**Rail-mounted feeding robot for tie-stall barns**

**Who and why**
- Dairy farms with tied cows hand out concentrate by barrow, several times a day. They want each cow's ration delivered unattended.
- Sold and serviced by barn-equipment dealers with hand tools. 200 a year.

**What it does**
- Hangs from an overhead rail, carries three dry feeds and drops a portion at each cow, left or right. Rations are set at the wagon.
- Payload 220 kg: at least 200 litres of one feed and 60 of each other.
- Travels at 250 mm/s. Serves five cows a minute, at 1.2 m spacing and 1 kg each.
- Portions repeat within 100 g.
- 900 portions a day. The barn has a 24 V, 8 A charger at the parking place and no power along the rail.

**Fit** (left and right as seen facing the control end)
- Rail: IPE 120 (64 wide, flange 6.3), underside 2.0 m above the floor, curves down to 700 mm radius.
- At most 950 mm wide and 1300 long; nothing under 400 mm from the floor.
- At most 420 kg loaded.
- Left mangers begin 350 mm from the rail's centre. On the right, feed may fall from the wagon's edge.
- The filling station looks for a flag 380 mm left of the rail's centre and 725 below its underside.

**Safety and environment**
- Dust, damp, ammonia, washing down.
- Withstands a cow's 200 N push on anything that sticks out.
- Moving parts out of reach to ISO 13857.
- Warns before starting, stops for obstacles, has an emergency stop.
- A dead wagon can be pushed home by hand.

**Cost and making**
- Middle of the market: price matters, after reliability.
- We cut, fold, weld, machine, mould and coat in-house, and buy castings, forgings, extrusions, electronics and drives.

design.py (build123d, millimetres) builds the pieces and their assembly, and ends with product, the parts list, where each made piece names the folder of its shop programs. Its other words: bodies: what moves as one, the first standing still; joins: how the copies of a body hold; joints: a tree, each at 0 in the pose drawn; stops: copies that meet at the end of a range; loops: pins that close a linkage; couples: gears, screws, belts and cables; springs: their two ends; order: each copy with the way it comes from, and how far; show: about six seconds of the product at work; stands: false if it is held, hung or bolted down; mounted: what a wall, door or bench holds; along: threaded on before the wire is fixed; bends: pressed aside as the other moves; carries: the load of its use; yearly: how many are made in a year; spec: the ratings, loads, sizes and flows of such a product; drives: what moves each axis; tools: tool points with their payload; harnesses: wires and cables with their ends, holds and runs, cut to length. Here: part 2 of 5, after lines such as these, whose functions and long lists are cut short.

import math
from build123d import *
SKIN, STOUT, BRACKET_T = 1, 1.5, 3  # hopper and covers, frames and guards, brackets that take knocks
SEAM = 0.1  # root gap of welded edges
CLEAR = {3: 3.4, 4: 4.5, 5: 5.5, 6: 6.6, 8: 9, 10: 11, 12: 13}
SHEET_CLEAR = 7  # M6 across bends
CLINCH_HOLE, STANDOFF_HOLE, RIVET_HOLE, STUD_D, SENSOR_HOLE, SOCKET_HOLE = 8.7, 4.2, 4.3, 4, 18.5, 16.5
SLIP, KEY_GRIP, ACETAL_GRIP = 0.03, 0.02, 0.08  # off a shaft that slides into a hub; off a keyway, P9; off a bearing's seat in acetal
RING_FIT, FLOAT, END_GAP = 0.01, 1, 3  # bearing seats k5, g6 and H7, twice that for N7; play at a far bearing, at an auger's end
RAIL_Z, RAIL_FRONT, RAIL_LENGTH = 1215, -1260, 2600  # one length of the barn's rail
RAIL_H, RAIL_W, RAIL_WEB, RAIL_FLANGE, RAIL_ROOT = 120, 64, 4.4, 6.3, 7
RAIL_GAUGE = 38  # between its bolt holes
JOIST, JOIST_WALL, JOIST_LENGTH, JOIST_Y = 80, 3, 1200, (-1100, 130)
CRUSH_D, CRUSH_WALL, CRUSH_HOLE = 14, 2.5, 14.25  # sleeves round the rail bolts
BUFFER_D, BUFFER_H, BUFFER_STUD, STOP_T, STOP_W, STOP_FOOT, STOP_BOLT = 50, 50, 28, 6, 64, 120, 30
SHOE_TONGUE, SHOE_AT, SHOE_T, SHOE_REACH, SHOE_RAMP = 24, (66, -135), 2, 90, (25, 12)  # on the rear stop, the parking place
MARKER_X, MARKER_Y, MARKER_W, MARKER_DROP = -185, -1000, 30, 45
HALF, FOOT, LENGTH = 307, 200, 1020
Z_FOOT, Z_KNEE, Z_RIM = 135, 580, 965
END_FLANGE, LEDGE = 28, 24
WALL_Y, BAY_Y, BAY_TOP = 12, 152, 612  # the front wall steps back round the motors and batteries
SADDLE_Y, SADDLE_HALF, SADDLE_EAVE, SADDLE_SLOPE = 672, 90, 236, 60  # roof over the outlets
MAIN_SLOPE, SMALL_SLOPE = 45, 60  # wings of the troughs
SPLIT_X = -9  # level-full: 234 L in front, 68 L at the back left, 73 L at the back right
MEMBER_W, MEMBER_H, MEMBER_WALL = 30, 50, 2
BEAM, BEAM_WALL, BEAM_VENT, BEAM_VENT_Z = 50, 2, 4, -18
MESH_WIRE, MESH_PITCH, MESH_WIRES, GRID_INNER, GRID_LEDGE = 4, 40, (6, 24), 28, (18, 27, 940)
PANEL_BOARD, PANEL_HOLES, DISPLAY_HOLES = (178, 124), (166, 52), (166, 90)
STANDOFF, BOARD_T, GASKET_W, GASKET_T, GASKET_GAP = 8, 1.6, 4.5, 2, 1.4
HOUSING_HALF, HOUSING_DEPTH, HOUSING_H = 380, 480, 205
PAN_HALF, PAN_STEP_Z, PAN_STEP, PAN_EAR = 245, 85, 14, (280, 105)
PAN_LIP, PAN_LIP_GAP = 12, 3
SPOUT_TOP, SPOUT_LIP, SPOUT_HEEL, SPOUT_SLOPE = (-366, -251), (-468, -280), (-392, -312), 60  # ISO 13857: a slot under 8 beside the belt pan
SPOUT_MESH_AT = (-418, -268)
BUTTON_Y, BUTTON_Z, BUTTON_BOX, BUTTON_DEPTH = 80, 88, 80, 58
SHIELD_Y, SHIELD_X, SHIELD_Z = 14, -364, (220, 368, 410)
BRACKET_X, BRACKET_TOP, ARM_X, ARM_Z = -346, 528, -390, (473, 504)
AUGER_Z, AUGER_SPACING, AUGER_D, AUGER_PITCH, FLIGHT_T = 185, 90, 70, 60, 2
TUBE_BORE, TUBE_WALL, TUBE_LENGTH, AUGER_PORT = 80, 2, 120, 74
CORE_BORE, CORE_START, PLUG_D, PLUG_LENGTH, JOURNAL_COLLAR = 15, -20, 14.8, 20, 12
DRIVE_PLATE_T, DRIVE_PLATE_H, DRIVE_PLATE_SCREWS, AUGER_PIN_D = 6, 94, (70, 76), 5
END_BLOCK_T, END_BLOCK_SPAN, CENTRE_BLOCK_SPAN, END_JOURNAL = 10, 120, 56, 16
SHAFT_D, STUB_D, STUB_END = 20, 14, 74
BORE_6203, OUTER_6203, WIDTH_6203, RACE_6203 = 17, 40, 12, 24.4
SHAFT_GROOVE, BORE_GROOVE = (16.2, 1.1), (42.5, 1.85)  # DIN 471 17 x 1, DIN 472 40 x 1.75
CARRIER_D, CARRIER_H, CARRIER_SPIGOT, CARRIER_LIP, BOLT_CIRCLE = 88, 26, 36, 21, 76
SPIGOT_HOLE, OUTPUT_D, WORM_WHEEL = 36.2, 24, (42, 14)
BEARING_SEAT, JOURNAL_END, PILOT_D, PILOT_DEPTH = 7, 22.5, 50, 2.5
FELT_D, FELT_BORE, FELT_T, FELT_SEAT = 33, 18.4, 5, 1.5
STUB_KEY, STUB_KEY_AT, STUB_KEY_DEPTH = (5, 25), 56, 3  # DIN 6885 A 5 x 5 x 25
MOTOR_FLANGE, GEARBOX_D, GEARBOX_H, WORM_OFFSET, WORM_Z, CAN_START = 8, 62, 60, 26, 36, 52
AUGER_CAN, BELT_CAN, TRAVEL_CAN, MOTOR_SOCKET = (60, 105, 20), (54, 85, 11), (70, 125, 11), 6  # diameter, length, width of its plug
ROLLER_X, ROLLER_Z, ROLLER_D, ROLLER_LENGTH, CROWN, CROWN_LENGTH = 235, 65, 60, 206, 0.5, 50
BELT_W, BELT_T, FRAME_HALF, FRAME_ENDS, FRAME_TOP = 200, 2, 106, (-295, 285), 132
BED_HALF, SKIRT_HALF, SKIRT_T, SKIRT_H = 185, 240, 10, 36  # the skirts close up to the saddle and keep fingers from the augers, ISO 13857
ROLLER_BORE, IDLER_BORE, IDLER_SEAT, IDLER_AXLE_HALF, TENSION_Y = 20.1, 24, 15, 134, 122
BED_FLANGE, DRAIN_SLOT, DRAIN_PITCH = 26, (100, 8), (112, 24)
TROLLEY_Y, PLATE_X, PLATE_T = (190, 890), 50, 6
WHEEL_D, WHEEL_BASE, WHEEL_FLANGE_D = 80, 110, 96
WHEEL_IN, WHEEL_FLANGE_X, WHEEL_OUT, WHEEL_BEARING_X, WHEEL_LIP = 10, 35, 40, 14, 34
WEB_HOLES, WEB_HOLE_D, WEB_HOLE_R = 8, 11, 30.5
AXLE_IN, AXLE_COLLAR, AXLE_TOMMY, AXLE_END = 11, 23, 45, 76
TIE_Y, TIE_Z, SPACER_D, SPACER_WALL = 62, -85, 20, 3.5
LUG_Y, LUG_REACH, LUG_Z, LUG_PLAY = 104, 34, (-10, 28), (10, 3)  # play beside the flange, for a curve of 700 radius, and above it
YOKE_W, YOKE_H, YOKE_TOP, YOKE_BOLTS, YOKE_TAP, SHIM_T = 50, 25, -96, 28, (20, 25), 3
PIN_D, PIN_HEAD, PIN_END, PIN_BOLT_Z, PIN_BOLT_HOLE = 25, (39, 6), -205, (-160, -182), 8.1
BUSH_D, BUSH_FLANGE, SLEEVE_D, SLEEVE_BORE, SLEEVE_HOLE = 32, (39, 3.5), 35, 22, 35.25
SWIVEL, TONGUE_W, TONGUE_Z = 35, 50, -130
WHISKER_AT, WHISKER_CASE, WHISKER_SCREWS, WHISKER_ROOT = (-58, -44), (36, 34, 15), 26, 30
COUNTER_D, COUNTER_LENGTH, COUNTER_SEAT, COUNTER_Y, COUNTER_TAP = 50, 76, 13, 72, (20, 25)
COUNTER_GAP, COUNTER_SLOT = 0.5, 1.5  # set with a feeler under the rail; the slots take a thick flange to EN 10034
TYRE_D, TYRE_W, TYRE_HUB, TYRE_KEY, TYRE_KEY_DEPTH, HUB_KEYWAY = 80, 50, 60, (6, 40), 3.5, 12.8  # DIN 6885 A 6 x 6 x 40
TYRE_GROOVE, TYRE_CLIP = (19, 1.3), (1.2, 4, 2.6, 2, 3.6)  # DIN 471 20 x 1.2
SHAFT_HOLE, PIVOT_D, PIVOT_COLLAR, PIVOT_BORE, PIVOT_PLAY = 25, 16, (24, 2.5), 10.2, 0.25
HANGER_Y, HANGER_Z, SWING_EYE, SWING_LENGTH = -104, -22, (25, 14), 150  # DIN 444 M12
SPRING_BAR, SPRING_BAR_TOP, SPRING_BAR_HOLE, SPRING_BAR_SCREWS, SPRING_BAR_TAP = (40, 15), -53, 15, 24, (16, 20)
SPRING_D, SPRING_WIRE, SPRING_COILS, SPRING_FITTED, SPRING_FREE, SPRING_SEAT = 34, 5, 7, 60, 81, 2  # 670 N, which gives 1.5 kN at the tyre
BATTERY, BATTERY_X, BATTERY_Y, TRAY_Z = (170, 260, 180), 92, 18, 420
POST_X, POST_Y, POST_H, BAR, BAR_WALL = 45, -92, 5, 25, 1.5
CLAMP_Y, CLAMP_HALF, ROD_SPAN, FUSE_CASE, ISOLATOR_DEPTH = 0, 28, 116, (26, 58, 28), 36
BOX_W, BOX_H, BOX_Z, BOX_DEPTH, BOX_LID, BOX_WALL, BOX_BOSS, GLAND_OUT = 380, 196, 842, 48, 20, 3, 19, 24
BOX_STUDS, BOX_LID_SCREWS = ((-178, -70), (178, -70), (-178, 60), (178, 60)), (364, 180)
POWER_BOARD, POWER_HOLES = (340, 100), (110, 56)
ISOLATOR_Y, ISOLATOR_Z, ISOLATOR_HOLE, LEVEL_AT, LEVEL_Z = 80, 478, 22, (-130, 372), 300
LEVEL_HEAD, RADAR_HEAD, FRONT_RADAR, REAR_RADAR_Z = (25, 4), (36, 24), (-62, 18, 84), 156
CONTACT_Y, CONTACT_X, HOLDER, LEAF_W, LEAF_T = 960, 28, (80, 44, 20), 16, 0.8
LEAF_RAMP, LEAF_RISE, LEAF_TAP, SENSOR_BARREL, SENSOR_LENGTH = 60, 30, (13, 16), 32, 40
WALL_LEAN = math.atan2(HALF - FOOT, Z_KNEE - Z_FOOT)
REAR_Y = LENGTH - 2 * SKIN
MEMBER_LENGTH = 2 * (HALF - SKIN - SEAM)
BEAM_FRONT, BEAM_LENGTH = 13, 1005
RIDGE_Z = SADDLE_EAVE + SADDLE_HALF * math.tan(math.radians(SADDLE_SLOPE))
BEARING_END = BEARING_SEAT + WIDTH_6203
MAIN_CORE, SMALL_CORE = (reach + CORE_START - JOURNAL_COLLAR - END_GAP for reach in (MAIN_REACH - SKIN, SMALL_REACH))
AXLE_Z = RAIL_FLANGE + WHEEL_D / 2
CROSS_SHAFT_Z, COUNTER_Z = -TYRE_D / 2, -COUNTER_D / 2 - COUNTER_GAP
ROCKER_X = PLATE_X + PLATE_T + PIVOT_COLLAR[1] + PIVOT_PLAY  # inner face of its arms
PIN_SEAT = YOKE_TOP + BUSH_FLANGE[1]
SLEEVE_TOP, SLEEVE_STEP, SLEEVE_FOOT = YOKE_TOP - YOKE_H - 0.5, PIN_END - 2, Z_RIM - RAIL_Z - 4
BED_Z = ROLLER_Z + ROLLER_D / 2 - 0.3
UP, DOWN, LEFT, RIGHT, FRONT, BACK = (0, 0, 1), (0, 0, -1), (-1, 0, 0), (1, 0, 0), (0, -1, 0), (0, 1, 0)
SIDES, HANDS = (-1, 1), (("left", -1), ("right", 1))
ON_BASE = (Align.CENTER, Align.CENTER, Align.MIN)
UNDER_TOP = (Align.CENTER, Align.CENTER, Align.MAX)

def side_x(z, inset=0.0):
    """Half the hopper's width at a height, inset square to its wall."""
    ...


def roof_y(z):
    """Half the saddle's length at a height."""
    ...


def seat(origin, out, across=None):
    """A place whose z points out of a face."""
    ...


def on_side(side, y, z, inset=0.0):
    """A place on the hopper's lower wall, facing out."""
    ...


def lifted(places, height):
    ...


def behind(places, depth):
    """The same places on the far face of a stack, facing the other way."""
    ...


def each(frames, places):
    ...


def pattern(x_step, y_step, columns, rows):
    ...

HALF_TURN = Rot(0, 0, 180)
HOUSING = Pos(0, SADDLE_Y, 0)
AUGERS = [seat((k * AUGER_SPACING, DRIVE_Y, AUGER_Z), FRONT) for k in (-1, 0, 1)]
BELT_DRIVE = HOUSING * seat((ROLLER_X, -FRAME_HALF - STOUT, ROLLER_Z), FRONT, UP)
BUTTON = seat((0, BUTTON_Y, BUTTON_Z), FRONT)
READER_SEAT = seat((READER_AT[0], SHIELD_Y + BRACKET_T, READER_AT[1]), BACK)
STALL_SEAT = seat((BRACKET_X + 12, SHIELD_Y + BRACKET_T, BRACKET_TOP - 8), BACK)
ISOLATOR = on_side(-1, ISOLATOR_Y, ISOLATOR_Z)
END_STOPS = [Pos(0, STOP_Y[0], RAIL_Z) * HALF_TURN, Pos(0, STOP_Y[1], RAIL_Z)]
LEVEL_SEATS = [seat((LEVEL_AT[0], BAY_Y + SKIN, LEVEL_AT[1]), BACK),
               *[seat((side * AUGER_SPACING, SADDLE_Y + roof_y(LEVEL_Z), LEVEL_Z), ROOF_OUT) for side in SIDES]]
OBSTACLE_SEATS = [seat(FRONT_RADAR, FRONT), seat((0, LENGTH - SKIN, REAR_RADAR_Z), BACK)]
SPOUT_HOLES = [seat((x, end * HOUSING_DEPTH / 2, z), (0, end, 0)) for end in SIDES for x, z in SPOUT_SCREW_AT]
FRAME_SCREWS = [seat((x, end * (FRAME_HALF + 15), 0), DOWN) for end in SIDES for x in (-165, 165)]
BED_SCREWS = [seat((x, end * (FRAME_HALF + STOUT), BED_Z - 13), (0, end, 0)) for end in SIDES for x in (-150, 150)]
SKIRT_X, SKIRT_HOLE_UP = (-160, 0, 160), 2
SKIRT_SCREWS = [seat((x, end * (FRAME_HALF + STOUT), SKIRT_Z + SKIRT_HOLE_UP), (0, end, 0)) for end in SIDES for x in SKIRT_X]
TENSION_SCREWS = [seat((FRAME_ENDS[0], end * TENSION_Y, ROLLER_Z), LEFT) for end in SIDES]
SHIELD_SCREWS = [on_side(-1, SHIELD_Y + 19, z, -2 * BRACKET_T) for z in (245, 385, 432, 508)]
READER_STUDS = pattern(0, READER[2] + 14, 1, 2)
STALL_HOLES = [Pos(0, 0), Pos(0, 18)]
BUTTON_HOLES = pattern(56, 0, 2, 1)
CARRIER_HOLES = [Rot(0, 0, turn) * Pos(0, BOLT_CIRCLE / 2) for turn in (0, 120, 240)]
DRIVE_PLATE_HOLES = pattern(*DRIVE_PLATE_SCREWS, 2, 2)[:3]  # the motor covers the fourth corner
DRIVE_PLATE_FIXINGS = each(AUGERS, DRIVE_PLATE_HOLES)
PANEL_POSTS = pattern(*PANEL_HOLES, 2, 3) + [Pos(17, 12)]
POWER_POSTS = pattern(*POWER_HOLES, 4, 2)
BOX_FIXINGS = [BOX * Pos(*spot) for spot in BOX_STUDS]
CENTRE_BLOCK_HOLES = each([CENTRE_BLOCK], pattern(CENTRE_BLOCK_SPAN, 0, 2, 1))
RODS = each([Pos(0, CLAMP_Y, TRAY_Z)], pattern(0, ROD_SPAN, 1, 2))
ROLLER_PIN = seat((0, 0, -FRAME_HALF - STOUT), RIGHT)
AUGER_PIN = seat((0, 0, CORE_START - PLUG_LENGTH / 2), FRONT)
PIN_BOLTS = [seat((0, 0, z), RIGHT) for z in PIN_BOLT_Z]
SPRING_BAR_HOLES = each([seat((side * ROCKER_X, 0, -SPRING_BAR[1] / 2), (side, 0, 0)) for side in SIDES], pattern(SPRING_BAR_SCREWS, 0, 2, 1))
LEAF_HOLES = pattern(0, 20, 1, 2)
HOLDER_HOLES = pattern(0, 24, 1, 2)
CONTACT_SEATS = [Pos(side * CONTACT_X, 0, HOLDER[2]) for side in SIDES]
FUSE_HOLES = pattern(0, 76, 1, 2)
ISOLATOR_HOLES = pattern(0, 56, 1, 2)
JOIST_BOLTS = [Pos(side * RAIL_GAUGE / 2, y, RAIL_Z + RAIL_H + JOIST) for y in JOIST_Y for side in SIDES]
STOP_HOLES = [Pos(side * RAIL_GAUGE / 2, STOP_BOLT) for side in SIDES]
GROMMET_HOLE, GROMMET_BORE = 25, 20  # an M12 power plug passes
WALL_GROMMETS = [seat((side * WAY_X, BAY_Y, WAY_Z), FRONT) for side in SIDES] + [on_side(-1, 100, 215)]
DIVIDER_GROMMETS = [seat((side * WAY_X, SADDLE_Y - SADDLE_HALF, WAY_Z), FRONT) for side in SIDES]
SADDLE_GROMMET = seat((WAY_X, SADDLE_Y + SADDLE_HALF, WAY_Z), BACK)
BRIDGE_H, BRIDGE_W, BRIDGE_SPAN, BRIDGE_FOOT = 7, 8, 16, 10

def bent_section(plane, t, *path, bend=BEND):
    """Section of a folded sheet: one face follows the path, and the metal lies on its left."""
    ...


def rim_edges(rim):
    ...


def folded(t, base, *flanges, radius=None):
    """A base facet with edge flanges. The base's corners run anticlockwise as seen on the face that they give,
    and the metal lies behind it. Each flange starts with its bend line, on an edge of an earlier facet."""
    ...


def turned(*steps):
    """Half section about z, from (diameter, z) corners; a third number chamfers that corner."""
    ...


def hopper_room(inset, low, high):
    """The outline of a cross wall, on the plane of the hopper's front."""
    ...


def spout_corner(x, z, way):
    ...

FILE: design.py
def make_spout():
    """Back and both ends of the funnel; it fits under either hood."""
    outer, inner = SPOUT_TOP
    back = [spout_corner(inner, 0, 1), spout_corner(inner, 0, -1), spout_corner(*SPOUT_HEEL, -1), spout_corner(*SPOUT_HEEL, 1)]
    ends = [[spout_corner(*p, way) for p in ((inner, 0), SPOUT_HEEL, SPOUT_LIP, (outer, 0))] for way in SIDES]
    x0, x1 = outer + 2, -PAN_EAR[0] - 6
    tabs = [[spout_corner(*p, way) for p in ((x0, 0), (x1, 0), (x1, 27), (x0, 27))] for way in SIDES]
    with BuildPart() as spout:
        add(folded(SKIN, back, *ends, *tabs))
        with Locations(*each([HALF_TURN], SPOUT_HOLES)):
            Hole(CLINCH_HOLE / 2, 4)
    return spout.part


def make_spout_plate():
    """Closes the funnel with two outside corner welds; inside the hood its lip leans out to the end wall and catches what the belt throws."""
    top, rim, (lip_x, lip_z) = SPOUT_TOP[0] - SEAM, 2.5 - HOUSING_HALF, SPOUT_LIP
    wide, narrow = spout_corner(0, -1, 1)[1], spout_corner(*SPOUT_LIP, 1)[1]
    face = [(top, wide, 0), (top, -wide, 0), (lip_x - SEAM, -narrow, lip_z), (lip_x - SEAM, narrow, lip_z)]
    with BuildPart() as plate:
        add(folded(SKIN, face, [*face[:2], (rim, -wide, 28), (rim, wide, 28)]))
    return plate.part


def make_spout_mesh():
    """The hopper's mesh, cut to the funnel just above its mouth: it keeps hands from the belt's end"""
    (outer, inner), (x, z), r = SPOUT_TOP, SPOUT_MESH_AT, MESH_WIRE / 2
    inset = SKIN / math.sin(math.radians(SPOUT_SLOPE)) + SEAM
    wide, narrow = [spout_corner(x, level, 1)[1] - inset for level in (0, SPOUT_HEEL[1])]
    with BuildPart() as mesh:
        with BuildSketch(Plane.YZ.offset(x - 2 * MESH_PITCH)):
            with Locations((0, z)):
                with GridLocations(MESH_PITCH, 0, 4, 1):
                    Circle(r)
        extrude(amount=4 * MESH_PITCH)
        with BuildSketch(Plane.XZ):
            with Locations((x, z + 1.5 * r)):
                with GridLocations(MESH_PITCH, 0, 2, 1):
                    Circle(r)
        extrude(amount=3 * MESH_PITCH, both=True)
        with BuildSketch(Plane.XZ):
            Polygon((inner - inset, 0), (SPOUT_HEEL[0] - inset, SPOUT_HEEL[1]), SPOUT_LIP, (outer, 0), align=None)
        extrude(amount=HOUSING_DEPTH / 2, both=True, mode=Mode.INTERSECT)
        with BuildSketch(Plane.YZ):
            Polygon((wide, 0), (-wide, 0), (-narrow, SPOUT_HEEL[1]), (narrow, SPOUT_HEEL[1]), align=None)
        extrude(amount=-2 * HOUSING_HALF, mode=Mode.INTERSECT)
    return mesh.part


# Brackets outside

def make_button_bracket():
    """Spot-welded under the belly plate by a long foot, which spreads a blow on the button"""
    half, toe, top = BUTTON_BOX / 2 - 1, BUTTON_Y + 250, Z_FOOT - SKIN
    with BuildPart() as bracket:
        extrude(bent_section(Plane.YZ, BRACKET_T, (toe, top), (BUTTON_Y, top), (BUTTON_Y, BUTTON_Z - 25)), amount=half, both=True)
        with BuildSketch():
            Polygon((half, BUTTON_Y + 30), (half, toe), (12, toe), align=None)
            mirror(about=Plane.YZ)
        extrude(amount=top, dir=UP, mode=Mode.SUBTRACT)
        with Locations(*each([BUTTON], BUTTON_HOLES)):
            Hole(CLEAR[4] / 2, 4)
    return bracket.part


def make_radar_bracket():
    """Spot-welded under the belly plate; the sensor's face stands clear ahead of it"""
    (x, y, z), top, half = FRONT_RADAR, Z_FOOT - SKIN, RADAR_HEAD[0] / 2 + 1
    with BuildPart() as bracket:
        extrude(bent_section(Plane.YZ.offset(x), BRACKET_T, (y + 40, top), (y, top), (y, z - half)), amount=half, both=True)
        with Locations(OBSTACLE_SEATS[0]):
            Hole(SENSOR_HOLE / 2, 4)
    return bracket.part


def make_bracket_pad():
    """Spot-welded to the left wall from its flange to the front wall, so that knocks don't fold the skin"""
    front, back, low = 4, BAY_Y + 6, SHIELD_Z[0] + 12
    with BuildPart() as pad:
        add(folded(BRACKET_T, [(-side_x(z), y, z) for y, z in ((front, low), (back, low), (back, BRACKET_TOP), (front, BRACKET_TOP))]))
        with BuildSketch(Plane(ISOLATOR), Plane(on_side(-1, ISOLATOR_Y, 315))):
            RectangleRounded(56, 80, 10)
        extrude(amount=BRACKET_T, mode=Mode.SUBTRACT)
        with Locations(*SHIELD_SCREWS):
            Hole(SHEET_CLEAR / 2, 8)
    return pad.part


def side_bracket(low, high, outline):
    """A plate square to the left wall, with a tab on the pad there."""
    back = SHIELD_Y + BRACKET_T
    root = [(-side_x(z, -2 * BRACKET_T), back, z) for z in (low, high)]
    with BuildPart() as bracket:
        add(folded(BRACKET_T, [(x, back, z) for x, z in outline] + root[::-1], root + [(x, y + 30, z) for x, y, z in reversed(root)]))
        with Locations(*SHIELD_SCREWS):
            Hole(SHEET_CLEAR / 2, 4)
    return bracket.part


def make_reader_shield():
    """Takes the knocks that would hit the tag reader behind it."""
    low, shoulder, high = SHIELD_Z
    with BuildPart() as shield:
        add(side_bracket(low, high, [(SHIELD_X, low), (SHIELD_X, shoulder), (BRACKET_X, high)]))
        with Locations(*each([READER_SEAT], READER_STUDS)):
            Hole(STUD_D / 2, 4)
    return shield.part


def make_sensor_bracket():
    """Carries the stall sensor; its arm is the flag that the filling station looks for."""
    low = SHIELD_Z[2] + 1
    outline = [(BRACKET_X, low), (BRACKET_X, ARM_Z[0]), (ARM_X, ARM_Z[0]), (ARM_X, ARM_Z[1]), (BRACKET_X, ARM_Z[1]), (BRACKET_X, BRACKET_TOP)]
    with BuildPart() as bracket:
        add(side_bracket(low, BRACKET_TOP, outline))
        with Locations(*each([STALL_SEAT], STALL_HOLES)):
            Hole(CLEAR[3] / 2, 4)
    return bracket.part


# Rail

def make_rail():
    """IPE 120, sold cut, drilled and painted."""
    with BuildPart() as rail:
        with BuildSketch(Plane.XZ.offset(-RAIL_FRONT)) as section:
            with Locations((0, RAIL_H / 2)):
                Rectangle(RAIL_WEB, RAIL_H)
                with GridLocations(0, RAIL_H - RAIL_FLANGE, 1, 2):
                    Rectangle(RAIL_W, RAIL_FLANGE)
            fillet(section.vertices().filter_by(lambda v: abs(v.X) < RAIL_WEB), RAIL_ROOT)
        extrude(amount=RAIL_LENGTH, dir=BACK)
        with Locations(*lifted(JOIST_BOLTS, -JOIST - RAIL_Z), *lifted(each(END_STOPS, STOP_HOLES), -RAIL_Z)):
            Hole(CLEAR[8] / 2, 10)
    return rail.part


def box_tube(plane, width, height, wall):
    with BuildSketch(plane) as section:
        RectangleRounded(width, height, 2 * wall)
        RectangleRounded(width - 2 * wall, height - 2 * wall, wall, mode=Mode.SUBTRACT)
    return section.sketch


def make_cross_beam():
    """On site it spans the barn."""
    with BuildPart() as beam:
        extrude(box_tube(Plane.YZ, JOIST, JOIST, JOIST_WALL), amount=JOIST_LENGTH / 2, both=True)
        with GridLocations(RAIL_GAUGE, 0, 2, 1):
            Hole(CRUSH_HOLE / 2)
    return beam.part


def make_beam_sleeve():
    return tube(CRUSH_D, CRUSH_D - 2 * CRUSH_WALL, JOIST)


def make_marker():
    """Welded under a cross beam, it trips the whisker at the far end of the round"""
    root = JOIST / 2 - 2 * JOIST_WALL
    with BuildPart() as marker:
        with BuildSketch(Plane.YZ.offset(MARKER_X)) as outline:
            Polygon((JOIST_Y[0] - root, RAIL_H), (MARKER_Y - MARKER_W, 20), (MARKER_Y - MARKER_W, -MARKER_DROP),
                    (MARKER_Y, -MARKER_DROP), (MARKER_Y, 35), (JOIST_Y[0] + root, RAIL_H), align=None)
            fillet(outline.vertices().filter_by(lambda v: v.Y < RAIL_H), 8)
        extrude(amount=-BRACKET_T)
    return marker.part


def make_end_stop():
    """Bolted under the rail; its buffer meets a trolley's spacer, and its tongue takes the charging shoes"""
    (shoe_y, shoe_z), shoulder = SHOE_AT, TIE_Z - BUFFER_D / 2 - 2
    with BuildPart() as stop:
        extrude(bent_section(Plane.YZ, STOP_T, (STOP_FOOT, 0), (0, 0), (0, shoe_z), (shoe_y + HOLDER[1] / 2, shoe_z)), amount=STOP_W / 2, both=True)
        with Locations(*[(side * (STOP_W + SHOE_TONGUE) / 2, 0, shoulder) for side in SIDES]):
            Box(STOP_W, 2 * STOP_FOOT, STOP_W, align=UNDER_TOP, mode=Mode.SUBTRACT)
        with Locations(*STOP_HOLES):
            Hole(CLEAR[8] / 2, 10)
        with Locations(seat((0, 0, TIE_Z), FRONT)):
            Hole(CLEAR[10] / 2, 10)
        with Locations(*each([Pos(0, *SHOE_AT)], HOLDER_HOLES)):
            Hole(5 / 2, 10)
    return stop.part


def make_stop_gusset():
    """The full wagon at 250 mm/s squeezes the buffer 13 mm, with 3.2 kN"""
    t, toe, heel = STOP_T, STOP_FOOT - 4, TIE_Z + 13
    with BuildPart() as gusset:
        with BuildSketch(Plane.YZ):
            Polygon((t, -t - 9), (t, heel), (t + 8, heel), (toe, -t - 6), (toe, -t), (t + 9, -t), align=None)
        extrude(amount=t / 2, both=True)
    return gusset.part


def make_trolley_plate():
    """One plate for both sides of both trolleys: x along the rail, y up."""
    half = [(76, TONGUE_Z - 6), (80, -50), (LUG_Y + 15, -34), (LUG_Y + 15, 28), (70, AXLE_Z + 22)]
    with BuildPart() as plate:
        with BuildSketch() as outline:
            Polygon(*half, *[(-x, y) for x, y in reversed(half)], align=None)
            fillet(outline.vertices(), 12)
            with Locations((0, AXLE_Z - 4)):
                SlotOverall(60, 28, mode=Mode.SUBTRACT)
            with Locations((COUNTER_Y, COUNTER_Z - COUNTER_SLOT / 2)):
                SlotCenterToCenter(COUNTER_SLOT, 10.5, rotation=90, mode=Mode.SUBTRACT)
        extrude(amount=PLATE_T)
        for d, spots in TROLLEY_HOLES.values():
            with Locations(*spots):
                Hole(d / 2)
    return plate.part


TROLLEY_HOLES = {
    "axle": (12.05, [Pos(end * WHEEL_BASE / 2, AXLE_Z) for end in SIDES]),
    "tie": (CLEAR[12], [Pos(end * TIE_Y, TIE_Z) for end in SIDES]),
    "yoke": (CLEAR[10], [Pos(end * YOKE_BOLTS / 2, YOKE_TOP - YOKE_H / 2) for end in SIDES]),
    "hanger": (CLEAR[12], [Pos(HANGER_Y, HANGER_Z)]),
    "shaft": (SHAFT_HOLE, [Pos(0, CROSS_SHAFT_Z)]),
    "whisker": (4, each([Pos(*WHISKER_AT)], pattern(WHISKER_SCREWS, 0, 2, 1)))}


# Inside the hopper

def cross_wall(t, *path):
    """A wall folded along a path in y and z, cut to stand between the hopper's sides."""
    with BuildPart() as wall:
        extrude(bent_section(Plane.YZ, t, *path), amount=HALF, both=True)
        extrude(hopper_room(SKIN + SEAM, Z_FOOT + SKIN + SEAM, Z_RIM + 1), amount=LENGTH, dir=BACK, mode=Mode.INTERSECT)
    return wall.part


def make_front_wall():
    top = Z_RIM - SKIN
    with BuildPart() as wall:
        add(cross_wall(SKIN, (1.5, top), (WALL_Y, top), (WALL_Y, BAY_TOP + BAY_Y - WALL_Y), (BAY_Y, BAY_TOP), (BAY_Y, Z_FOOT)))
        with Locations(AUGERS[1]):
            Hole(AUGER_PORT / 2, 10)
        with Locations(*DRIVE_PLATE_FIXINGS):
            Hole(CLINCH_HOLE / 2, 10)
        with Locations(AUGERS[0], AUGERS[2]):
            Hole(SHAFT_D / 2 + 1.5, 10)
        with Locations(*each(AUGERS, CARRIER_HOLES)):  # room for the motor screws' tips
            Hole(SHEET_CLEAR / 2, 10)
        with Locations(*WALL_GROMMETS[:2]):
            Hole(GROMMET_HOLE / 2, 4)
        with Locations(LEVEL_SEATS[0]):
            Hole(SENSOR_HOLE / 2, 4)
        with Locations(*BOX_FIXINGS):
            Hole(STUD_D / 2, 4)
    return wall.part


def make_cross_divider():
    front, top = SADDLE_Y - SADDLE_HALF, Z_RIM - 3
    with BuildPart() as wall:
        add(cross_wall(SKIN, (SADDLE_Y - LEDGE, top), (SADDLE_Y, top), (SADDLE_Y, RIDGE_Z), (front, SADDLE_EAVE), (front, Z_FOOT)))
        with Locations(AUGERS[1]):
            Hole(TUBE_BORE / 2, LENGTH)
        with Locations(AUGERS[0], AUGERS[2]):
            Hole(SHAFT_D / 2 + 1.5, LENGTH)
        with Locations(*DIVIDER_GROMMETS):
            Hole(GROMMET_HOLE / 2, 4)
    return wall.part


def make_saddle_wall():
    back, top = SADDLE_Y + SADDLE_HALF, RIDGE_Z - 1.55
    with BuildPart() as wall:
        add(cross_wall(SKIN, (back, Z_FOOT), (back, SADDLE_EAVE), (SADDLE_Y + roof_y(top), top)))
        with Locations(AUGERS[0], AUGERS[2]):
            Hole(TUBE_BORE / 2, LENGTH)
        with Locations(*LEVEL_SEATS[1:]):
            Hole(SENSOR_HOLE / 2, 4)
        with Locations(*CENTRE_BLOCK_HOLES):
            Hole(CLINCH_HOLE / 2, 4)
        with Locations(SADDLE_GROMMET):
            Hole(GROMMET_HOLE / 2, 4)
    return wall.part


def trough_apex(slope):
    """Height at which a trough's wings would meet."""
    return AUGER_Z - TUBE_BORE / 2 / math.cos(math.radians(slope))


def wing_top(x, slope):
    """Height at which the outer wing of the trough at x reaches the hopper's side."""
    angle, apex = math.radians(slope), trough_apex(slope)
    gap = side_x(apex - SKIN * math.cos(angle), SKIN + SEAM) - x - SKIN * math.sin(angle)
    return apex + gap / (1 / math.tan(angle) - math.tan(WALL_LEAN))


def wing(x, side, slope, top, wall_y):
    """A trough's wing from an end wall to the saddle, whose roof it follows."""
    apex, way = trough_apex(slope), math.copysign(1, wall_y - SADDLE_Y)
    heights = sorted({apex, SADDLE_EAVE + SKIN, min(top, RIDGE_Z - 1), top})
    edge = [(SADDLE_Y + way * (roof_y(min(z, RIDGE_Z - 1) - SKIN) + SEAM), z) for z in heights]
    wall_y -= way * SEAM
    return [(x + side * (z - apex) / math.tan(math.radians(slope)), y, z) for y, z in [(wall_y, apex), *edge, (wall_y, top)]]


def make_main_trough():
    with BuildPart() as trough:
        add(folded(SKIN, *[wing(0, side, MAIN_SLOPE, wing_top(0, MAIN_SLOPE), BAY_Y + SKIN) for side in SIDES], radius=TUBE_BORE / 2))
    return trough.part


def ridge_z(x):
    """Height of the small troughs' inner wings, x from the middle."""
    return trough_apex(SMALL_SLOPE) + (AUGER_SPACING - abs(x)) * math.tan(math.radians(SMALL_SLOPE))


def make_right_trough():
    with BuildPart() as trough:
        add(folded(SKIN, wing(AUGER_SPACING, 1, SMALL_SLOPE, wing_top(AUGER_SPACING, SMALL_SLOPE), REAR_Y),
                   wing(AUGER_SPACING, -1, SMALL_SLOPE, ridge_z(SKIN - SEAM), REAR_Y), radius=TUBE_BORE / 2))
    return trough.part


def make_left_trough():
    return mirror(make_right_trough(), about=Plane.YZ)


def make_long_divider():
    low, top, under = ridge_z(SPLIT_X) + SEAM, Z_RIM - 4, Z_RIM - MEMBER_H - SEAM
    front, back, member = SADDLE_Y + SKIN + SEAM, REAR_Y - SEAM, REAR_Y - MEMBER_W - SEAM
    with BuildPart() as divider:
        with BuildSketch(Plane.YZ.offset(SPLIT_X)):
            Polygon((SADDLE_Y + roof_y(low) + SEAM, low), (back, low), (back, under), (member, under), (member, top),
                    (front, top), (front, RIDGE_Z - 1.5), align=None)
        extrude(amount=-SKIN)
    return divider.part


def tube(outside, bore, length):
    with BuildPart() as ring:
        with BuildSketch():
            Circle(outside / 2)
            Circle(bore / 2, mode=Mode.SUBTRACT)
        extrude(amount=length)
    return ring.part


def make_outlet_tube():
    """Encloses two pitches, so that feed doesn't dribble"""
    return tube(TUBE_BORE + 2 * TUBE_WALL, TUBE_BORE, TUBE_LENGTH)


def make_cross_member():
    with BuildPart() as member:
        extrude(box_tube(Plane.YZ, MEMBER_W, MEMBER_H, MEMBER_WALL), amount=MEMBER_LENGTH / 2, both=True)
    return member.part


def make_load_beam():
    with BuildPart() as beam:
        extrude(box_tube(Plane.XZ.offset(-BEAM_FRONT), BEAM, BEAM, BEAM_WALL), amount=BEAM_LENGTH, dir=BACK)
        with Locations(*[(0, y) for y in TROLLEY_Y]):
            Hole(SLEEVE_HOLE / 2)
    return beam.part


def make_beam_plug():
    """Welded all round on the load beam's end, it keeps the tube square over the cross member. Its hole vents the tube"""
    with BuildPart() as plug:
        with BuildSketch():
            RectangleRounded(BEAM - BEAM_WALL, BEAM - BEAM_WALL, 1.5 * BEAM_WALL)
            with Locations((0, BEAM_VENT_Z)):
                Circle(BEAM_VENT / 2, mode=Mode.SUBTRACT)
        extrude(amount=BRACKET_T)
    return plug.part


def make_battery_bar():
    """Mitred to the hopper's sides"""
    with BuildPart() as bar:
        extrude(box_tube(Plane.YZ.shift_origin((0, 0, TRAY_Z - BAR / 2)), BAR, BAR, BAR_WALL), amount=HALF, both=True)
        extrude(hopper_room(SKIN + SEAM, Z_FOOT, Z_RIM), amount=BAR, both=True, mode=Mode.INTERSECT)
    return bar.part


def make_battery_tray():
    x, front, back = BATTERY_X + BATTERY[0] / 2 + 4, BATTERY_Y - BATTERY[1] / 2 - 4, BAY_Y
    floor = [(-x, front, TRAY_Z), (-x, back, TRAY_Z), (x, back, TRAY_Z), (x, front, TRAY_Z)]
    rims = []
    for (a, b), height in zip(rim_edges([Vector(p) for p in floor]), (30, 30, 30, 12)):
        relief, rise = (b - a).normalized() * 4, Vector(0, 0, height)
        rims.append([a + relief, b - relief, b - relief + rise, a + relief + rise])
    with BuildPart() as tray:
        add(folded(STOUT, floor, *rims))
        with BuildSketch(Plane.XY.offset(TRAY_Z)):
            with Locations((0, BATTERY_Y)):
                with GridLocations(2 * BATTERY_X, 128, 2, 2):
                    RectangleRounded(116, 80, 15)
        extrude(amount=STOUT, mode=Mode.SUBTRACT)
        with Locations(*RODS):
            Hole(CLINCH_HOLE / 2, 4)
    return tray.part


def make_battery_clamp():
    """Holds both batteries down and carries the main fuse"""
    with BuildPart() as clamp:
        extrude(bent_section(Plane.XZ, STOUT, (-CLAMP_HALF, 11), (-CLAMP_HALF, 0), (CLAMP_HALF, 0), (CLAMP_HALF, 11)), amount=ROD_SPAN / 2 + 14, both=True)
        with GridLocations(0, ROD_SPAN, 1, 2):
            Hole(SHEET_CLEAR / 2, 4)
        with Locations(*FUSE_HOLES):
            Hole(STUD_D / 2, 4)
    return clamp.part


def make_tie_bridge():
    half, end, top = BRIDGE_SPAN / 2, BRIDGE_SPAN / 2 + BRIDGE_FOOT, BRIDGE_H - SKIN
    with BuildPart() as bridge:
        extrude(bent_section(Plane.XZ, SKIN, (-end, 0), (-half, 0), (-half, top), (half, top), (half, 0), (end, 0)), amount=BRIDGE_W / 2, both=True)
    return bridge.part


def make_contact_holder():
    with BuildPart() as holder:
        Box(*HOLDER, align=ON_BASE)
        with Locations(*HOLDER_HOLES):
            Hole(CLEAR[5] / 2)
        with Locations(*each(CONTACT_SEATS, LEAF_HOLES)):
            Hole(5 / 2, LEAF_TAP[0])
            Hole(4.2 / 2, LEAF_TAP[1])
    return holder.part


def contact_strip(t, *path, bend):
    with BuildPart() as strip:
        extrude(bent_section(Plane.YZ, t, (-18, 0), *path, bend=bend), amount=LEAF_W / 2, both=True)
        with Locations(*LEAF_HOLES):
            Hole(CLEAR[5] / 2, 4)
    return strip.part


def make_charging_leaf():
    heel = Vector(HOLDER[1] / 2, 0)
    crest = heel + Vector(LEAF_RAMP, 0).rotate(Axis.Z, LEAF_RISE)
    return contact_strip(LEAF_T, heel, crest, crest + Vector(12, -7), bend=5)


def make_charging_shoe():
    """Reaches in under the rear trolley"""
    return contact_strip(SHOE_T, (SHOE_REACH, 0), (SHOE_REACH + SHOE_RAMP[0], -SHOE_RAMP[1]), bend=2)


def circuit_board(size, posts):
    with BuildPart() as board:
        with BuildSketch():
            Rectangle(*size)
            with Locations(*posts):
                Circle(3.2 / 2, mode=Mode.SUBTRACT)
        extrude(amount=BOARD_T)
    return board.part


def make_power_board():
    return circuit_board(POWER_BOARD, POWER_POSTS)


def make_panel_board():
    return circuit_board(PANEL_BOARD, PANEL_POSTS)


# Shafts and their bearings

def keyway(d, z, key, depth):
    """A keyway's outline, on its floor, on the +x side of a shaft."""
    with BuildSketch(Plane(origin=(d / 2 - depth, 0, z), x_dir=UP, z_dir=RIGHT)) as slot:
        SlotOverall(key[1], key[0] - KEY_GRIP)
    return slot.sketch


def drive_shaft(*rest):
    """A shaft with the common drive end: bearing seat, circlip groove and keyed stub for a hollow gearbox."""
    groove_d, groove_w = SHAFT_GROOVE
    stub, journal = STUB_D - SLIP, BORE_6203 + RING_FIT
    with BuildPart() as shaft:
        revolve(turned((0, STUB_END), (stub, STUB_END, 0.8), (stub, JOURNAL_END), (journal, JOURNAL_END, 0.5),
                       (journal, BEARING_END + groove_w), (groove_d, BEARING_END + groove_w), (groove_d, BEARING_END),
                       (journal, BEARING_END), (journal, BEARING_SEAT), (SHAFT_D, BEARING_SEAT, 0.3), *rest), Axis.Z)
        extrude(keyway(STUB_D, STUB_KEY_AT, STUB_KEY, STUB_KEY_DEPTH), amount=STUB_D, mode=Mode.SUBTRACT)
    return shaft.part


def clipped_journal(shoulder, end, play=0):
    """The steps of a shaft's end on which a 6203 slides, between a shoulder and a circlip."""
    clip, journal, (groove_d, groove_w) = shoulder + play + WIDTH_6203, BORE_6203 - RING_FIT, SHAFT_GROOVE
    return [(SHAFT_D, shoulder, 0.3), (journal, shoulder), (journal, clip), (groove_d, clip), (groove_d, clip + groove_w),
            (journal, clip + groove_w), (journal, end, 0.4), (0, end)]


def other_end(steps):
    return [(d, -z, *edge) for d, z, *edge in steps]


def make_auger_stub():
    end = CORE_START - PLUG_LENGTH
    with BuildPart() as stub:
        add(drive_shaft((SHAFT_D, CORE_START, 0.3), (PLUG_D, CORE_START), (PLUG_D, end, 0.8), (0, end)))
        with Locations(AUGER_PIN):
            Hole(AUGER_PIN_D / 2, SHAFT_D)
    return stub.part


def auger_tube(length):
    """Pinned to its stub: with the pin out, a small auger draws out at the back and leaves its drive in place."""
    with BuildPart() as core:
        add(tube(SHAFT_D, CORE_BORE, length))
        with Locations(seat((0, 0, PLUG_LENGTH / 2), FRONT)):
            Hole(AUGER_PIN_D / 2, SHAFT_D)
    return core.part


def make_main_auger_tube():
    return auger_tube(MAIN_CORE)


def make_small_auger_tube():
    return auger_tube(SMALL_CORE)


def make_auger_journal():
    journal, end = END_JOURNAL - 0.15, JOURNAL_COLLAR + END_GAP + END_BLOCK_T - 2
    with BuildPart() as plug:
        revolve(turned((0, end), (journal, end, 0.8), (journal, JOURNAL_COLLAR), (SHAFT_D, JOURNAL_COLLAR, 0.3), (SHAFT_D, 0, 0.3),
                       (PLUG_D, 0), (PLUG_D, -PLUG_LENGTH, 0.8), (0, -PLUG_LENGTH)), Axis.Z)
    return plug.part


def make_roller_shaft():
    """Its far bearing is lightly loaded, and slides off with the rear frame when the belt is changed"""
    far = 2 * (FRAME_HALF + STOUT)
    with BuildPart() as shaft:
        add(drive_shaft(*other_end(clipped_journal(far + BEARING_SEAT - FLOAT, far + JOURNAL_END, FLOAT))))
        with Locations(ROLLER_PIN):
            Hole(6 / 2, SHAFT_D)
    return shaft.part

def make_cross_shaft():
    middle, journal, (groove_d, groove_w) = -ROCKER_X - PLATE_T, BORE_6203 + RING_FIT, TYRE_GROOVE
    shoulder, end = 2 * middle - BEARING_SEAT + FLOAT, 2 * middle - BEARING_END - 1
    grooves = [step for z in (middle + TYRE_W / 2 + groove_w, middle - TYRE_W / 2)
               for step in ((SHAFT_D, z), (groove_d, z), (groove_d, z - groove_w), (SHAFT_D, z - groove_w))]
    with BuildPart() as shaft:
        add(drive_shaft(*grooves, (SHAFT_D, shoulder, 0.3), (journal, shoulder), (journal, end, 0.8), (0, end)))
        extrude(keyway(SHAFT_D, middle, TYRE_KEY, TYRE_KEY_DEPTH), amount=SHAFT_D, mode=Mode.SUBTRACT)
    return shaft.part


def make_bearing_housing():
    """Holds a felt ring and a 6203, and centres the gearmotor"""
    groove_d, groove_w = BORE_GROOVE
    floor, bore = CARRIER_H - PILOT_DEPTH, OUTER_6203 + RING_FIT
    with BuildPart() as housing:
        revolve(turned((CARRIER_LIP, -STOUT), (CARRIER_SPIGOT, -STOUT, 0.3), (CARRIER_SPIGOT, 0), (CARRIER_D, 0, 0.5),
                       (CARRIER_D, CARRIER_H, 0.5), (PILOT_D, CARRIER_H, 0.5), (PILOT_D, floor), (bore, floor, 0.5),
                       (bore, BEARING_END + groove_w), (groove_d, BEARING_END + groove_w), (groove_d, BEARING_END),
                       (bore, BEARING_END), (bore, BEARING_SEAT), (FELT_D, BEARING_SEAT, 0.5),
                       (FELT_D, FELT_SEAT), (CARRIER_LIP, FELT_SEAT)), Axis.Z)
        with Locations(*CARRIER_HOLES):
            Hole(CLEAR[6] / 2)
    return housing.part


def make_felt_ring():
    return tube(FELT_D, FELT_BORE, FELT_T)


def make_drive_plate():
    """Carries one dosing drive; with its three screws out, the main auger draws out on it"""
    with BuildPart() as plate:
        with BuildSketch():
            RectangleRounded(CARRIER_D, DRIVE_PLATE_H, 8)
        extrude(amount=-DRIVE_PLATE_T)
        Hole(SPIGOT_HOLE / 2)
        with Locations(*CARRIER_HOLES):
            Hole(6 / 2)
        with Locations(*DRIVE_PLATE_HOLES):
            Hole(SHEET_CLEAR / 2)
    return plate.part


def bearing_block(d, span):
    with BuildPart() as block:
        with BuildSketch() as outline:
            Circle(d / 2)
            SlotCenterToCenter(span, 22)
            fillet(outline.vertices().filter_by(lambda v: abs(math.hypot(v.X, v.Y) - d / 2) < 0.01), 6)
        extrude(amount=END_BLOCK_T)
        with Locations((0, 0, END_BLOCK_T)):
            CounterSinkHole(END_JOURNAL / 2, END_JOURNAL / 2 + 0.5, counter_sink_angle=90)
        with GridLocations(span, 0, 2, 1):
            Hole(SHEET_CLEAR / 2)
    return block.part


def make_end_bearing():
    """Also closes the port in the rear wall"""
    return bearing_block(AUGER_PORT + 14, END_BLOCK_SPAN)


def make_centre_bearing():
    return bearing_block(36, CENTRE_BLOCK_SPAN)


def flighting(turns):
    """Right-hand cold-rolled flighting, sold by the metre"""
    inner = SHAFT_D / 2 + 0.1
    with BuildPart() as flight:
        with BuildLine():
            Helix(AUGER_PITCH, turns * AUGER_PITCH, inner)
        with BuildSketch(Plane.XZ):
            with Locations((inner, 0)):
                Rectangle(AUGER_D / 2 - inner, FLIGHT_T, align=Align.MIN)
        sweep(is_frenet=True)
    return flight.part


# Cross belt, about the middle of the housing's underside

def make_front_belt_frame():
    (x0, x1), y, foot, step = FRAME_ENDS, -FRAME_HALF, PAN_HALF - 5, PAN_LIP + PAN_LIP_GAP  # its ends pass over the pan's lips
    outline = [(-foot, SKIN), (-foot, step), (x0, step), (x0, FRAME_TOP), (x1, FRAME_TOP), (x1, step), (foot, step), (foot, SKIN)]
    wall = [(x, y, z) for x, z in outline]
    sole = [(-foot, y, SKIN), (foot, y, SKIN), (foot, y - 26, SKIN), (-foot, y - 26, SKIN)]
    lug = [(x0, y - out, ROLLER_Z + up) for out, up in ((0, -45), (0, 45), (28, 45), (28, -45))]
    with BuildPart() as frame:
        add(folded(STOUT, wall, sole, lug))
        with BuildSketch(Plane.XZ.offset(FRAME_HALF)):
            with Locations((2 - ROLLER_X, ROLLER_Z)):
                SlotCenterToCenter(20, BORE_6203 + 0.3)
        extrude(amount=STOUT, mode=Mode.SUBTRACT)
        with Locations(HOUSING.inverse() * BELT_DRIVE):
            Hole(SPIGOT_HOLE / 2, 4)
            with Locations(*CARRIER_HOLES):
                Hole(CLINCH_HOLE / 2, 4)
        for d, places in ((CLINCH_HOLE, FRAME_SCREWS), (CLEAR[4], SKIRT_SCREWS), (SHEET_CLEAR, TENSION_SCREWS + BED_SCREWS)):
            with Locations(*places):
                Hole(d / 2, 4)
    return frame.part


def make_rear_belt_frame():
    return mirror(make_front_belt_frame(), about=Plane.XZ)


def make_slider_bed():
    y, low = FRAME_HALF, BED_Z - BED_FLANGE
    with BuildPart() as bed:
        extrude(bent_section(Plane.YZ, SKIN, (y, low), (y, BED_Z), (-y, BED_Z), (-y, low)), amount=BED_HALF, both=True)
        with Locations(*BED_SCREWS):
            Hole(CLINCH_HOLE / 2, 4)
    return bed.part


def make_skirt():
    with BuildPart() as skirt:
        with BuildSketch():
            RectangleRounded(2 * SKIRT_HALF, SKIRT_H, 3)
            with Locations(*[(x, SKIRT_HOLE_UP) for x in SKIRT_X]):
                Circle(5 / 2, mode=Mode.SUBTRACT)
        extrude(amount=SKIRT_T)
    return skirt.part


def crowned_roller(*bore):
    half, small = ROLLER_LENGTH / 2, ROLLER_D - 2 * CROWN
    with BuildPart() as roller:
        revolve(turned((small, -half, 0.5), (ROLLER_D, CROWN_LENGTH - half), (ROLLER_D, half - CROWN_LENGTH), (small, half, 0.5),
                       *bore, *other_end(bore[::-1])), Axis.Z)
    return roller.part


def make_drive_roller():
    with BuildPart() as roller:
        add(crowned_roller((ROLLER_BORE, ROLLER_LENGTH / 2, 0.8)))
        with Locations(Rot(0, 90, 0)):
            Hole(6 / 2, ROLLER_D)
    return roller.part


def make_idler_roller():
    floor, bore = ROLLER_LENGTH / 2 - IDLER_SEAT, OUTER_6203 - ACETAL_GRIP
    return crowned_roller((bore, ROLLER_LENGTH / 2, 0.8), (bore, floor), (WHEEL_LIP, floor), (WHEEL_LIP, floor - 2), (IDLER_BORE, floor - 2))


def make_idler_axle():
    end = clipped_journal(ROLLER_LENGTH / 2 - IDLER_SEAT, IDLER_AXLE_HALF)
    with BuildPart() as axle:
        revolve(turned(*end, *other_end(end[::-1])), Axis.Z)
        with Locations(*[seat((0, 0, way * TENSION_Y), RIGHT) for way in SIDES]):
            Hole(6 / 2, SHAFT_D)
    return axle.part


# Trolleys

def make_idler_wheel():
    """Tread, coned flange and bearing bore, with holes that lighten it; z counts from the rail's middle"""
    (groove_d, groove_w), floor, bore = BORE_GROOVE, WHEEL_BEARING_X + 2 * WIDTH_6203, OUTER_6203 - 2 * RING_FIT
    with BuildPart() as wheel:
        revolve(turned((bore, WHEEL_IN, 0.5), (WHEEL_D, WHEEL_IN, 1), (WHEEL_D, WHEEL_FLANGE_X),
                       (WHEEL_FLANGE_D, WHEEL_FLANGE_X + 2), (WHEEL_FLANGE_D, WHEEL_OUT, 1),
                       (WHEEL_LIP, WHEEL_OUT), (WHEEL_LIP, floor), (bore, floor), (bore, WHEEL_BEARING_X),
                       (groove_d, WHEEL_BEARING_X), (groove_d, WHEEL_BEARING_X - groove_w), (bore, WHEEL_BEARING_X - groove_w)), Axis.Z)
        with PolarLocations(WEB_HOLE_R, WEB_HOLES):
            Hole(WEB_HOLE_D / 2, PLATE_X)
    return wheel.part


def make_counter_roller():
    """Under the rail: when a side push or a one-sided load rolls the wagon, it meets the flange before the catch lugs do"""
    half, bore = COUNTER_LENGTH / 2, OUTER_6203 - 2 * RING_FIT
    end = [(COUNTER_D, half, 1), (bore, half, 0.5), (bore, half - COUNTER_SEAT), (WHEEL_LIP, half - COUNTER_SEAT)]
    with BuildPart() as roller:
        revolve(turned(*end, *other_end(end[::-1])), Axis.Z)
    return roller.part


def make_counter_axle():
    end = clipped_journal(COUNTER_LENGTH / 2 - COUNTER_SEAT, PLATE_X)
    with BuildPart() as axle:
        revolve(turned(*end, *other_end(end[::-1])), Axis.Z)
        with Locations(Pos(0, 0, PLATE_X), *behind([Pos()], PLATE_X)):
            Hole(10 / 2, COUNTER_TAP[0])
            Hole(8.5 / 2, COUNTER_TAP[1])
    return axle.part


def make_pivot_sleeve():
    """Clamped to the rear trolley's plate by the counter roller's bolt; a rocker arm swings on it"""
    (collar_d, collar_t), journal = PIVOT_COLLAR, PIVOT_D - 2 * SLIP
    end = collar_t + PLATE_T + 2 * PIVOT_PLAY
    with BuildPart() as sleeve:
        revolve(turned((PIVOT_BORE, 0), (collar_d, 0, 0.3), (collar_d, collar_t, 0.3), (journal, collar_t), (journal, end, 0.3), (PIVOT_BORE, end)), Axis.Z)
    return sleeve.part


def make_rocker_arm():
    """Two carry the travel drive, and the spring under their tails presses its tyre up against the rail: x along the rail, y up"""
    tail, ear, low = HANGER_Y - SPRING_BAR[0] / 2 - 2, COUNTER_Y + PIVOT_D, SPRING_BAR_TOP - SPRING_BAR[1] - 3
    with BuildPart() as arm:
        with BuildSketch() as outline:
            with Locations((0, CROSS_SHAFT_Z)):
                Circle(CARRIER_D / 2 + 2)
            Polygon((0, CROSS_SHAFT_Z + 22), (tail, SPRING_BAR_TOP + 3), (tail, low), (tail + SPRING_BAR[0] + 2, low),
                    (0, CROSS_SHAFT_Z - 16), (ear, COUNTER_Z - PIVOT_D), (ear, COUNTER_Z + PIVOT_D + 1), align=None)
            fillet(outline.vertices(), 8)
        extrude(amount=PLATE_T)
        for d, spots in ROCKER_HOLES.values():
            with Locations(*spots):
                Hole(d / 2)
    return arm.part


ROCKER_HOLES = {
    "pivot": (PIVOT_D, [Pos(COUNTER_Y, COUNTER_Z)]),
    "spigot": (SPIGOT_HOLE, [Pos(0, CROSS_SHAFT_Z)]),
    "housing": (6, each([Pos(0, CROSS_SHAFT_Z) * Rot(0, 0, 90)], CARRIER_HOLES)),
    "bar": (CLEAR[6], each([Pos(HANGER_Y, SPRING_BAR_TOP - SPRING_BAR[1] / 2)], pattern(SPRING_BAR_SCREWS, 0, 2, 1)))}


def make_spring_bar():
    """Joins the rocker arms' tails, and seats the drive spring"""
    with BuildPart() as bar:
        Box(2 * ROCKER_X, *SPRING_BAR, align=UNDER_TOP)
        with Locations(*behind([Pos()], SPRING_BAR[1])):
            CounterBoreHole(SPRING_BAR_HOLE / 2, SPRING_D / 2 + 0.5, SPRING_SEAT)
        with Locations(*SPRING_BAR_HOLES):
            Hole(6 / 2, SPRING_BAR_TAP[0])
            Hole(5 / 2, SPRING_BAR_TAP[1])
    return bar.part


def make_drive_spring():
    return tube(SPRING_D, SPRING_D - 2 * SPRING_WIRE, SPRING_FITTED)


def make_wheel_axle():
    (groove_d, groove_w), collar, journal = SHAFT_GROOVE, WHEEL_BEARING_X + 2 * WIDTH_6203, BORE_6203 - RING_FIT
    with BuildPart() as axle:
        revolve(turned((0, AXLE_IN), (journal, AXLE_IN, 0.5), (journal, WHEEL_BEARING_X - groove_w),
                       (groove_d, WHEEL_BEARING_X - groove_w), (groove_d, WHEEL_BEARING_X), (journal, WHEEL_BEARING_X),
                       (journal, collar), (AXLE_COLLAR, collar, 0.3), (AXLE_COLLAR, PLATE_X, 0.3), (12, PLATE_X),
                       (12, AXLE_END, 1.2), (0, AXLE_END)), Axis.Z)
        with Locations(seat((0, 0, AXLE_TOMMY), RIGHT)):  # a tommy bar holds it while the nut is tightened
            Hole(5 / 2, AXLE_COLLAR)
    return axle.part


def make_yoke():
    with BuildPart() as yoke:
        Box(2 * (PLATE_X - SHIM_T), YOKE_W, YOKE_H, align=UNDER_TOP)
        CounterSinkHole(BUSH_D / 2, BUSH_D / 2 + 0.5, counter_sink_angle=90)
        for side in SIDES:
            with Locations(*each([seat((side * (PLATE_X - SHIM_T), 0, -YOKE_H / 2), (side, 0, 0))], pattern(YOKE_BOLTS, 0, 2, 1))):
                Hole(10 / 2, YOKE_TAP[0])
                Hole(8.5 / 2, YOKE_TAP[1])
    return yoke.part


def make_gauge_shim():
    """For IPE 120; INP 120 and IPE 160 take other shims, spacers, axles and cross shaft"""
    with BuildPart() as shim:
        with BuildSketch():
            RectangleRounded(YOKE_W, YOKE_H, 2)
            with GridLocations(YOKE_BOLTS, 0, 2, 1):
                Circle(CLEAR[10] / 2, mode=Mode.SUBTRACT)
        extrude(amount=SHIM_T)
    return shim.part


def make_catch_lug():
    """Straddles the flange: it keeps a wheel from climbing, and holds the wagon if an axle breaks"""
    (low, high), (beside, above) = LUG_Z, LUG_PLAY
    with BuildPart() as lug:
        with BuildSketch() as jaw:
            tip = PLATE_X - LUG_REACH
            Polygon((tip, low), (PLATE_X, low), (PLATE_X, high), (tip + 16, high), (tip, high - 9), align=None)
            with Locations((0, RAIL_FLANGE / 2)):
                Rectangle(RAIL_W + 2 * beside, RAIL_FLANGE + 2 * above, mode=Mode.SUBTRACT)
            fillet(jaw.vertices().filter_by(lambda v: v.X < PLATE_X), 2.5)
        extrude(amount=PLATE_T / 2, both=True)
    return lug.part


def make_spacer():
    return tube(SPACER_D, SPACER_D - 2 * SPACER_WALL, 2 * PLATE_X)


def make_hanger_spacer():
    """One each side of the swing bolt's eye"""
    return tube(SPACER_D, SPACER_D - 2 * SPACER_WALL, PLATE_X - SWING_EYE[1] / 2)


def make_swivel_pin():
    """The wagon hangs on it by two cross bolts, either of which carries it; no torque on them changes the swivel's end play"""
    (head_d, head_h), journal = PIN_HEAD, PIN_D - 0.04  # 25 f7
    with BuildPart() as pin:
        revolve(turned((0, PIN_SEAT + head_h), (head_d, PIN_SEAT + head_h, 1), (head_d, PIN_SEAT, 0.3), (journal, PIN_SEAT),
                       (journal, PIN_END, 1.5), (0, PIN_END)), Axis.Z)
        with Locations(*PIN_BOLTS):
            Hole(PIN_BOLT_HOLE / 2, PIN_D)
    return pin.part


def make_swivel_sleeve(bore=PIN_D):
    with BuildPart() as sleeve:
        revolve(turned((bore, SLEEVE_TOP, 0.8 + (PIN_D - bore) / 2), (SLEEVE_D, SLEEVE_TOP, 0.5), (SLEEVE_D, SLEEVE_FOOT, 0.5),
                       (SLEEVE_BORE, SLEEVE_FOOT), (SLEEVE_BORE, SLEEVE_STEP - 0.8), (bore, SLEEVE_STEP)), Axis.Z)
        with Locations(*PIN_BOLTS):
            Hole(PIN_BOLT_HOLE / 2, SLEEVE_D)
    return sleeve.part


def make_swivel_stop():
    """Its corners meet the trolley's plates at the ends of the swivel"""
    turn = math.radians(SWIVEL)
    with BuildPart() as tongue:
        with BuildSketch():
            Circle(TONGUE_W / 2)
            Rectangle(TONGUE_W, (PLATE_X - TONGUE_W / 2 * math.cos(turn)) / math.sin(turn), align=(Align.CENTER, Align.MIN))
            Circle(SLEEVE_HOLE / 2, mode=Mode.SUBTRACT)
        extrude(amount=DRIVE_PLATE_T)
    return tongue.part


# Bought units

def gearmotor(can):
    """Flanged worm gearbox with a permanent-magnet motor along +y"""
    can_d, can_length, plug = can
    worm = Plane(origin=(WORM_OFFSET, 0, WORM_Z), x_dir=RIGHT, z_dir=BACK)
    with BuildPart() as case:
        revolve(turned((0, -2), (PILOT_D - 0.05, -2, 0.4), (PILOT_D - 0.05, 0), (CARRIER_D, 0), (CARRIER_D, MOTOR_FLANGE, 0.5),
                       (GEARBOX_D, MOTOR_FLANGE), (GEARBOX_D, GEARBOX_H, 4), (0, GEARBOX_H)), Axis.Z)
        with BuildSketch(worm.offset(-12)):
            Circle(14)
        extrude(amount=CAN_START + 12)
        with Locations(worm.offset(CAN_START)):
            Cylinder(can_d / 2 - 1, can_length, align=ON_BASE)
            with Locations((0, 0, 0), (0, 0, can_length - 16)):  # end shields
                Cylinder(can_d / 2, 12, align=ON_BASE)
            with Locations((0, 0, can_length + MOTOR_SOCKET)):  # Deutsch DT socket
                Box(plug + 5, 21, MOTOR_SOCKET, align=UNDER_TOP)
        Hole(OUTPUT_D / 2 + 0.05)
        with Locations((0, 0, WORM_Z)):
            Cylinder(WORM_WHEEL[0] / 2 + 0.5, WORM_WHEEL[1] + 0.1, mode=Mode.SUBTRACT)
        with Locations(*CARRIER_HOLES):
            Hole(CLEAR[6] / 2, MOTOR_FLANGE + 1)
    return case.part


def gearmotor_output():
    with BuildPart() as output:
        Cylinder(OUTPUT_D / 2, GEARBOX_H, align=ON_BASE)
        with Locations((0, 0, WORM_Z)):
            Cylinder(WORM_WHEEL[0] / 2, WORM_WHEEL[1])
        Hole(STUB_D / 2)
        Box(STUB_D / 2 + 2.3, STUB_KEY[0], GEARBOX_H, align=(Align.MIN, Align.CENTER, Align.MIN), mode=Mode.SUBTRACT)
    return output.part


def make_drive_wheel():
    """The steel hub that its tyre is cast on"""
    with BuildPart() as hub:
        Cylinder(TYRE_HUB / 2, TYRE_W)
        Hole(SHAFT_D / 2)
        Box(HUB_KEYWAY, TYRE_KEY[0], TYRE_W, align=(Align.MIN, Align.CENTER, Align.CENTER), mode=Mode.SUBTRACT)
    return hub.part


def make_drive_tyre():
    side = [(TYRE_HUB, TYRE_W / 2), (TYRE_D, TYRE_W / 2, 1.5)]
    with BuildPart() as tyre:
        revolve(turned(*side, *other_end(side[::-1])), Axis.Z)
    return tyre.part


def make_belt():
    with BuildPart() as belt:
        with BuildSketch(Plane.XZ):
            SlotCenterToCenter(2 * ROLLER_X, ROLLER_D + 2 * BELT_T)
            SlotCenterToCenter(2 * ROLLER_X, ROLLER_D, mode=Mode.SUBTRACT)
        extrude(amount=BELT_W / 2, both=True)
    return belt.part


def make_battery():
    with BuildPart() as battery:
        with BuildSketch():
            RectangleRounded(BATTERY[0] - 2, BATTERY[1] - 2, 6)
        extrude(amount=BATTERY[2] - 20)
        with BuildSketch(Plane.XY.offset(BATTERY[2])):
            RectangleRounded(BATTERY[0], BATTERY[1], 7)
        extrude(amount=-20)
        with Locations(*[(side * POST_X, POST_Y - BATTERY_Y, BATTERY[2] + POST_H) for side in SIDES]):
            Cylinder(8, POST_H, align=UNDER_TOP)
            Hole(6 / 2, 12)
    return battery.part


def make_fuse_holder():
    with BuildPart() as holder:
        with BuildSketch():
            SlotOverall(90, 18, rotation=90)
        extrude(amount=4)
        with BuildSketch():
            RectangleRounded(*FUSE_CASE[:2], 4)
        extrude(amount=FUSE_CASE[2])
        with Locations(*FUSE_HOLES):
            Hole(CLEAR[4] / 2)
    return holder.part


def make_isolator():
    with BuildPart() as switch:
        with BuildSketch(Plane.XY.offset(-SKIN)):
            SlotOverall(70, 24, rotation=90)
        extrude(amount=-10)
        with Locations((0, 0, -SKIN)):
            Cylinder(20, ISOLATOR_DEPTH, align=UNDER_TOP)
            Cylinder(ISOLATOR_HOLE / 2, 14, align=ON_BASE)
            Box(6, 18, 30, align=ON_BASE)
        with Locations(*ISOLATOR_HOLES):
            Hole(4 / 2)
    return switch.part


def box_shell(depth):
    with BuildPart() as shell:
        with BuildSketch():
            RectangleRounded(BOX_W, BOX_H, 8)
        extrude(amount=depth)
        with BuildSketch(Plane.XY.offset(BOX_WALL)):
            RectangleRounded(BOX_W - 2 * BOX_WALL, BOX_H - 4 * BOX_WALL, 5)
            with GridLocations(*BOX_LID_SCREWS, 2, 2):
                RectangleRounded(14, 14, 4, mode=Mode.SUBTRACT)
        extrude(amount=depth, mode=Mode.SUBTRACT)
    return shell.part
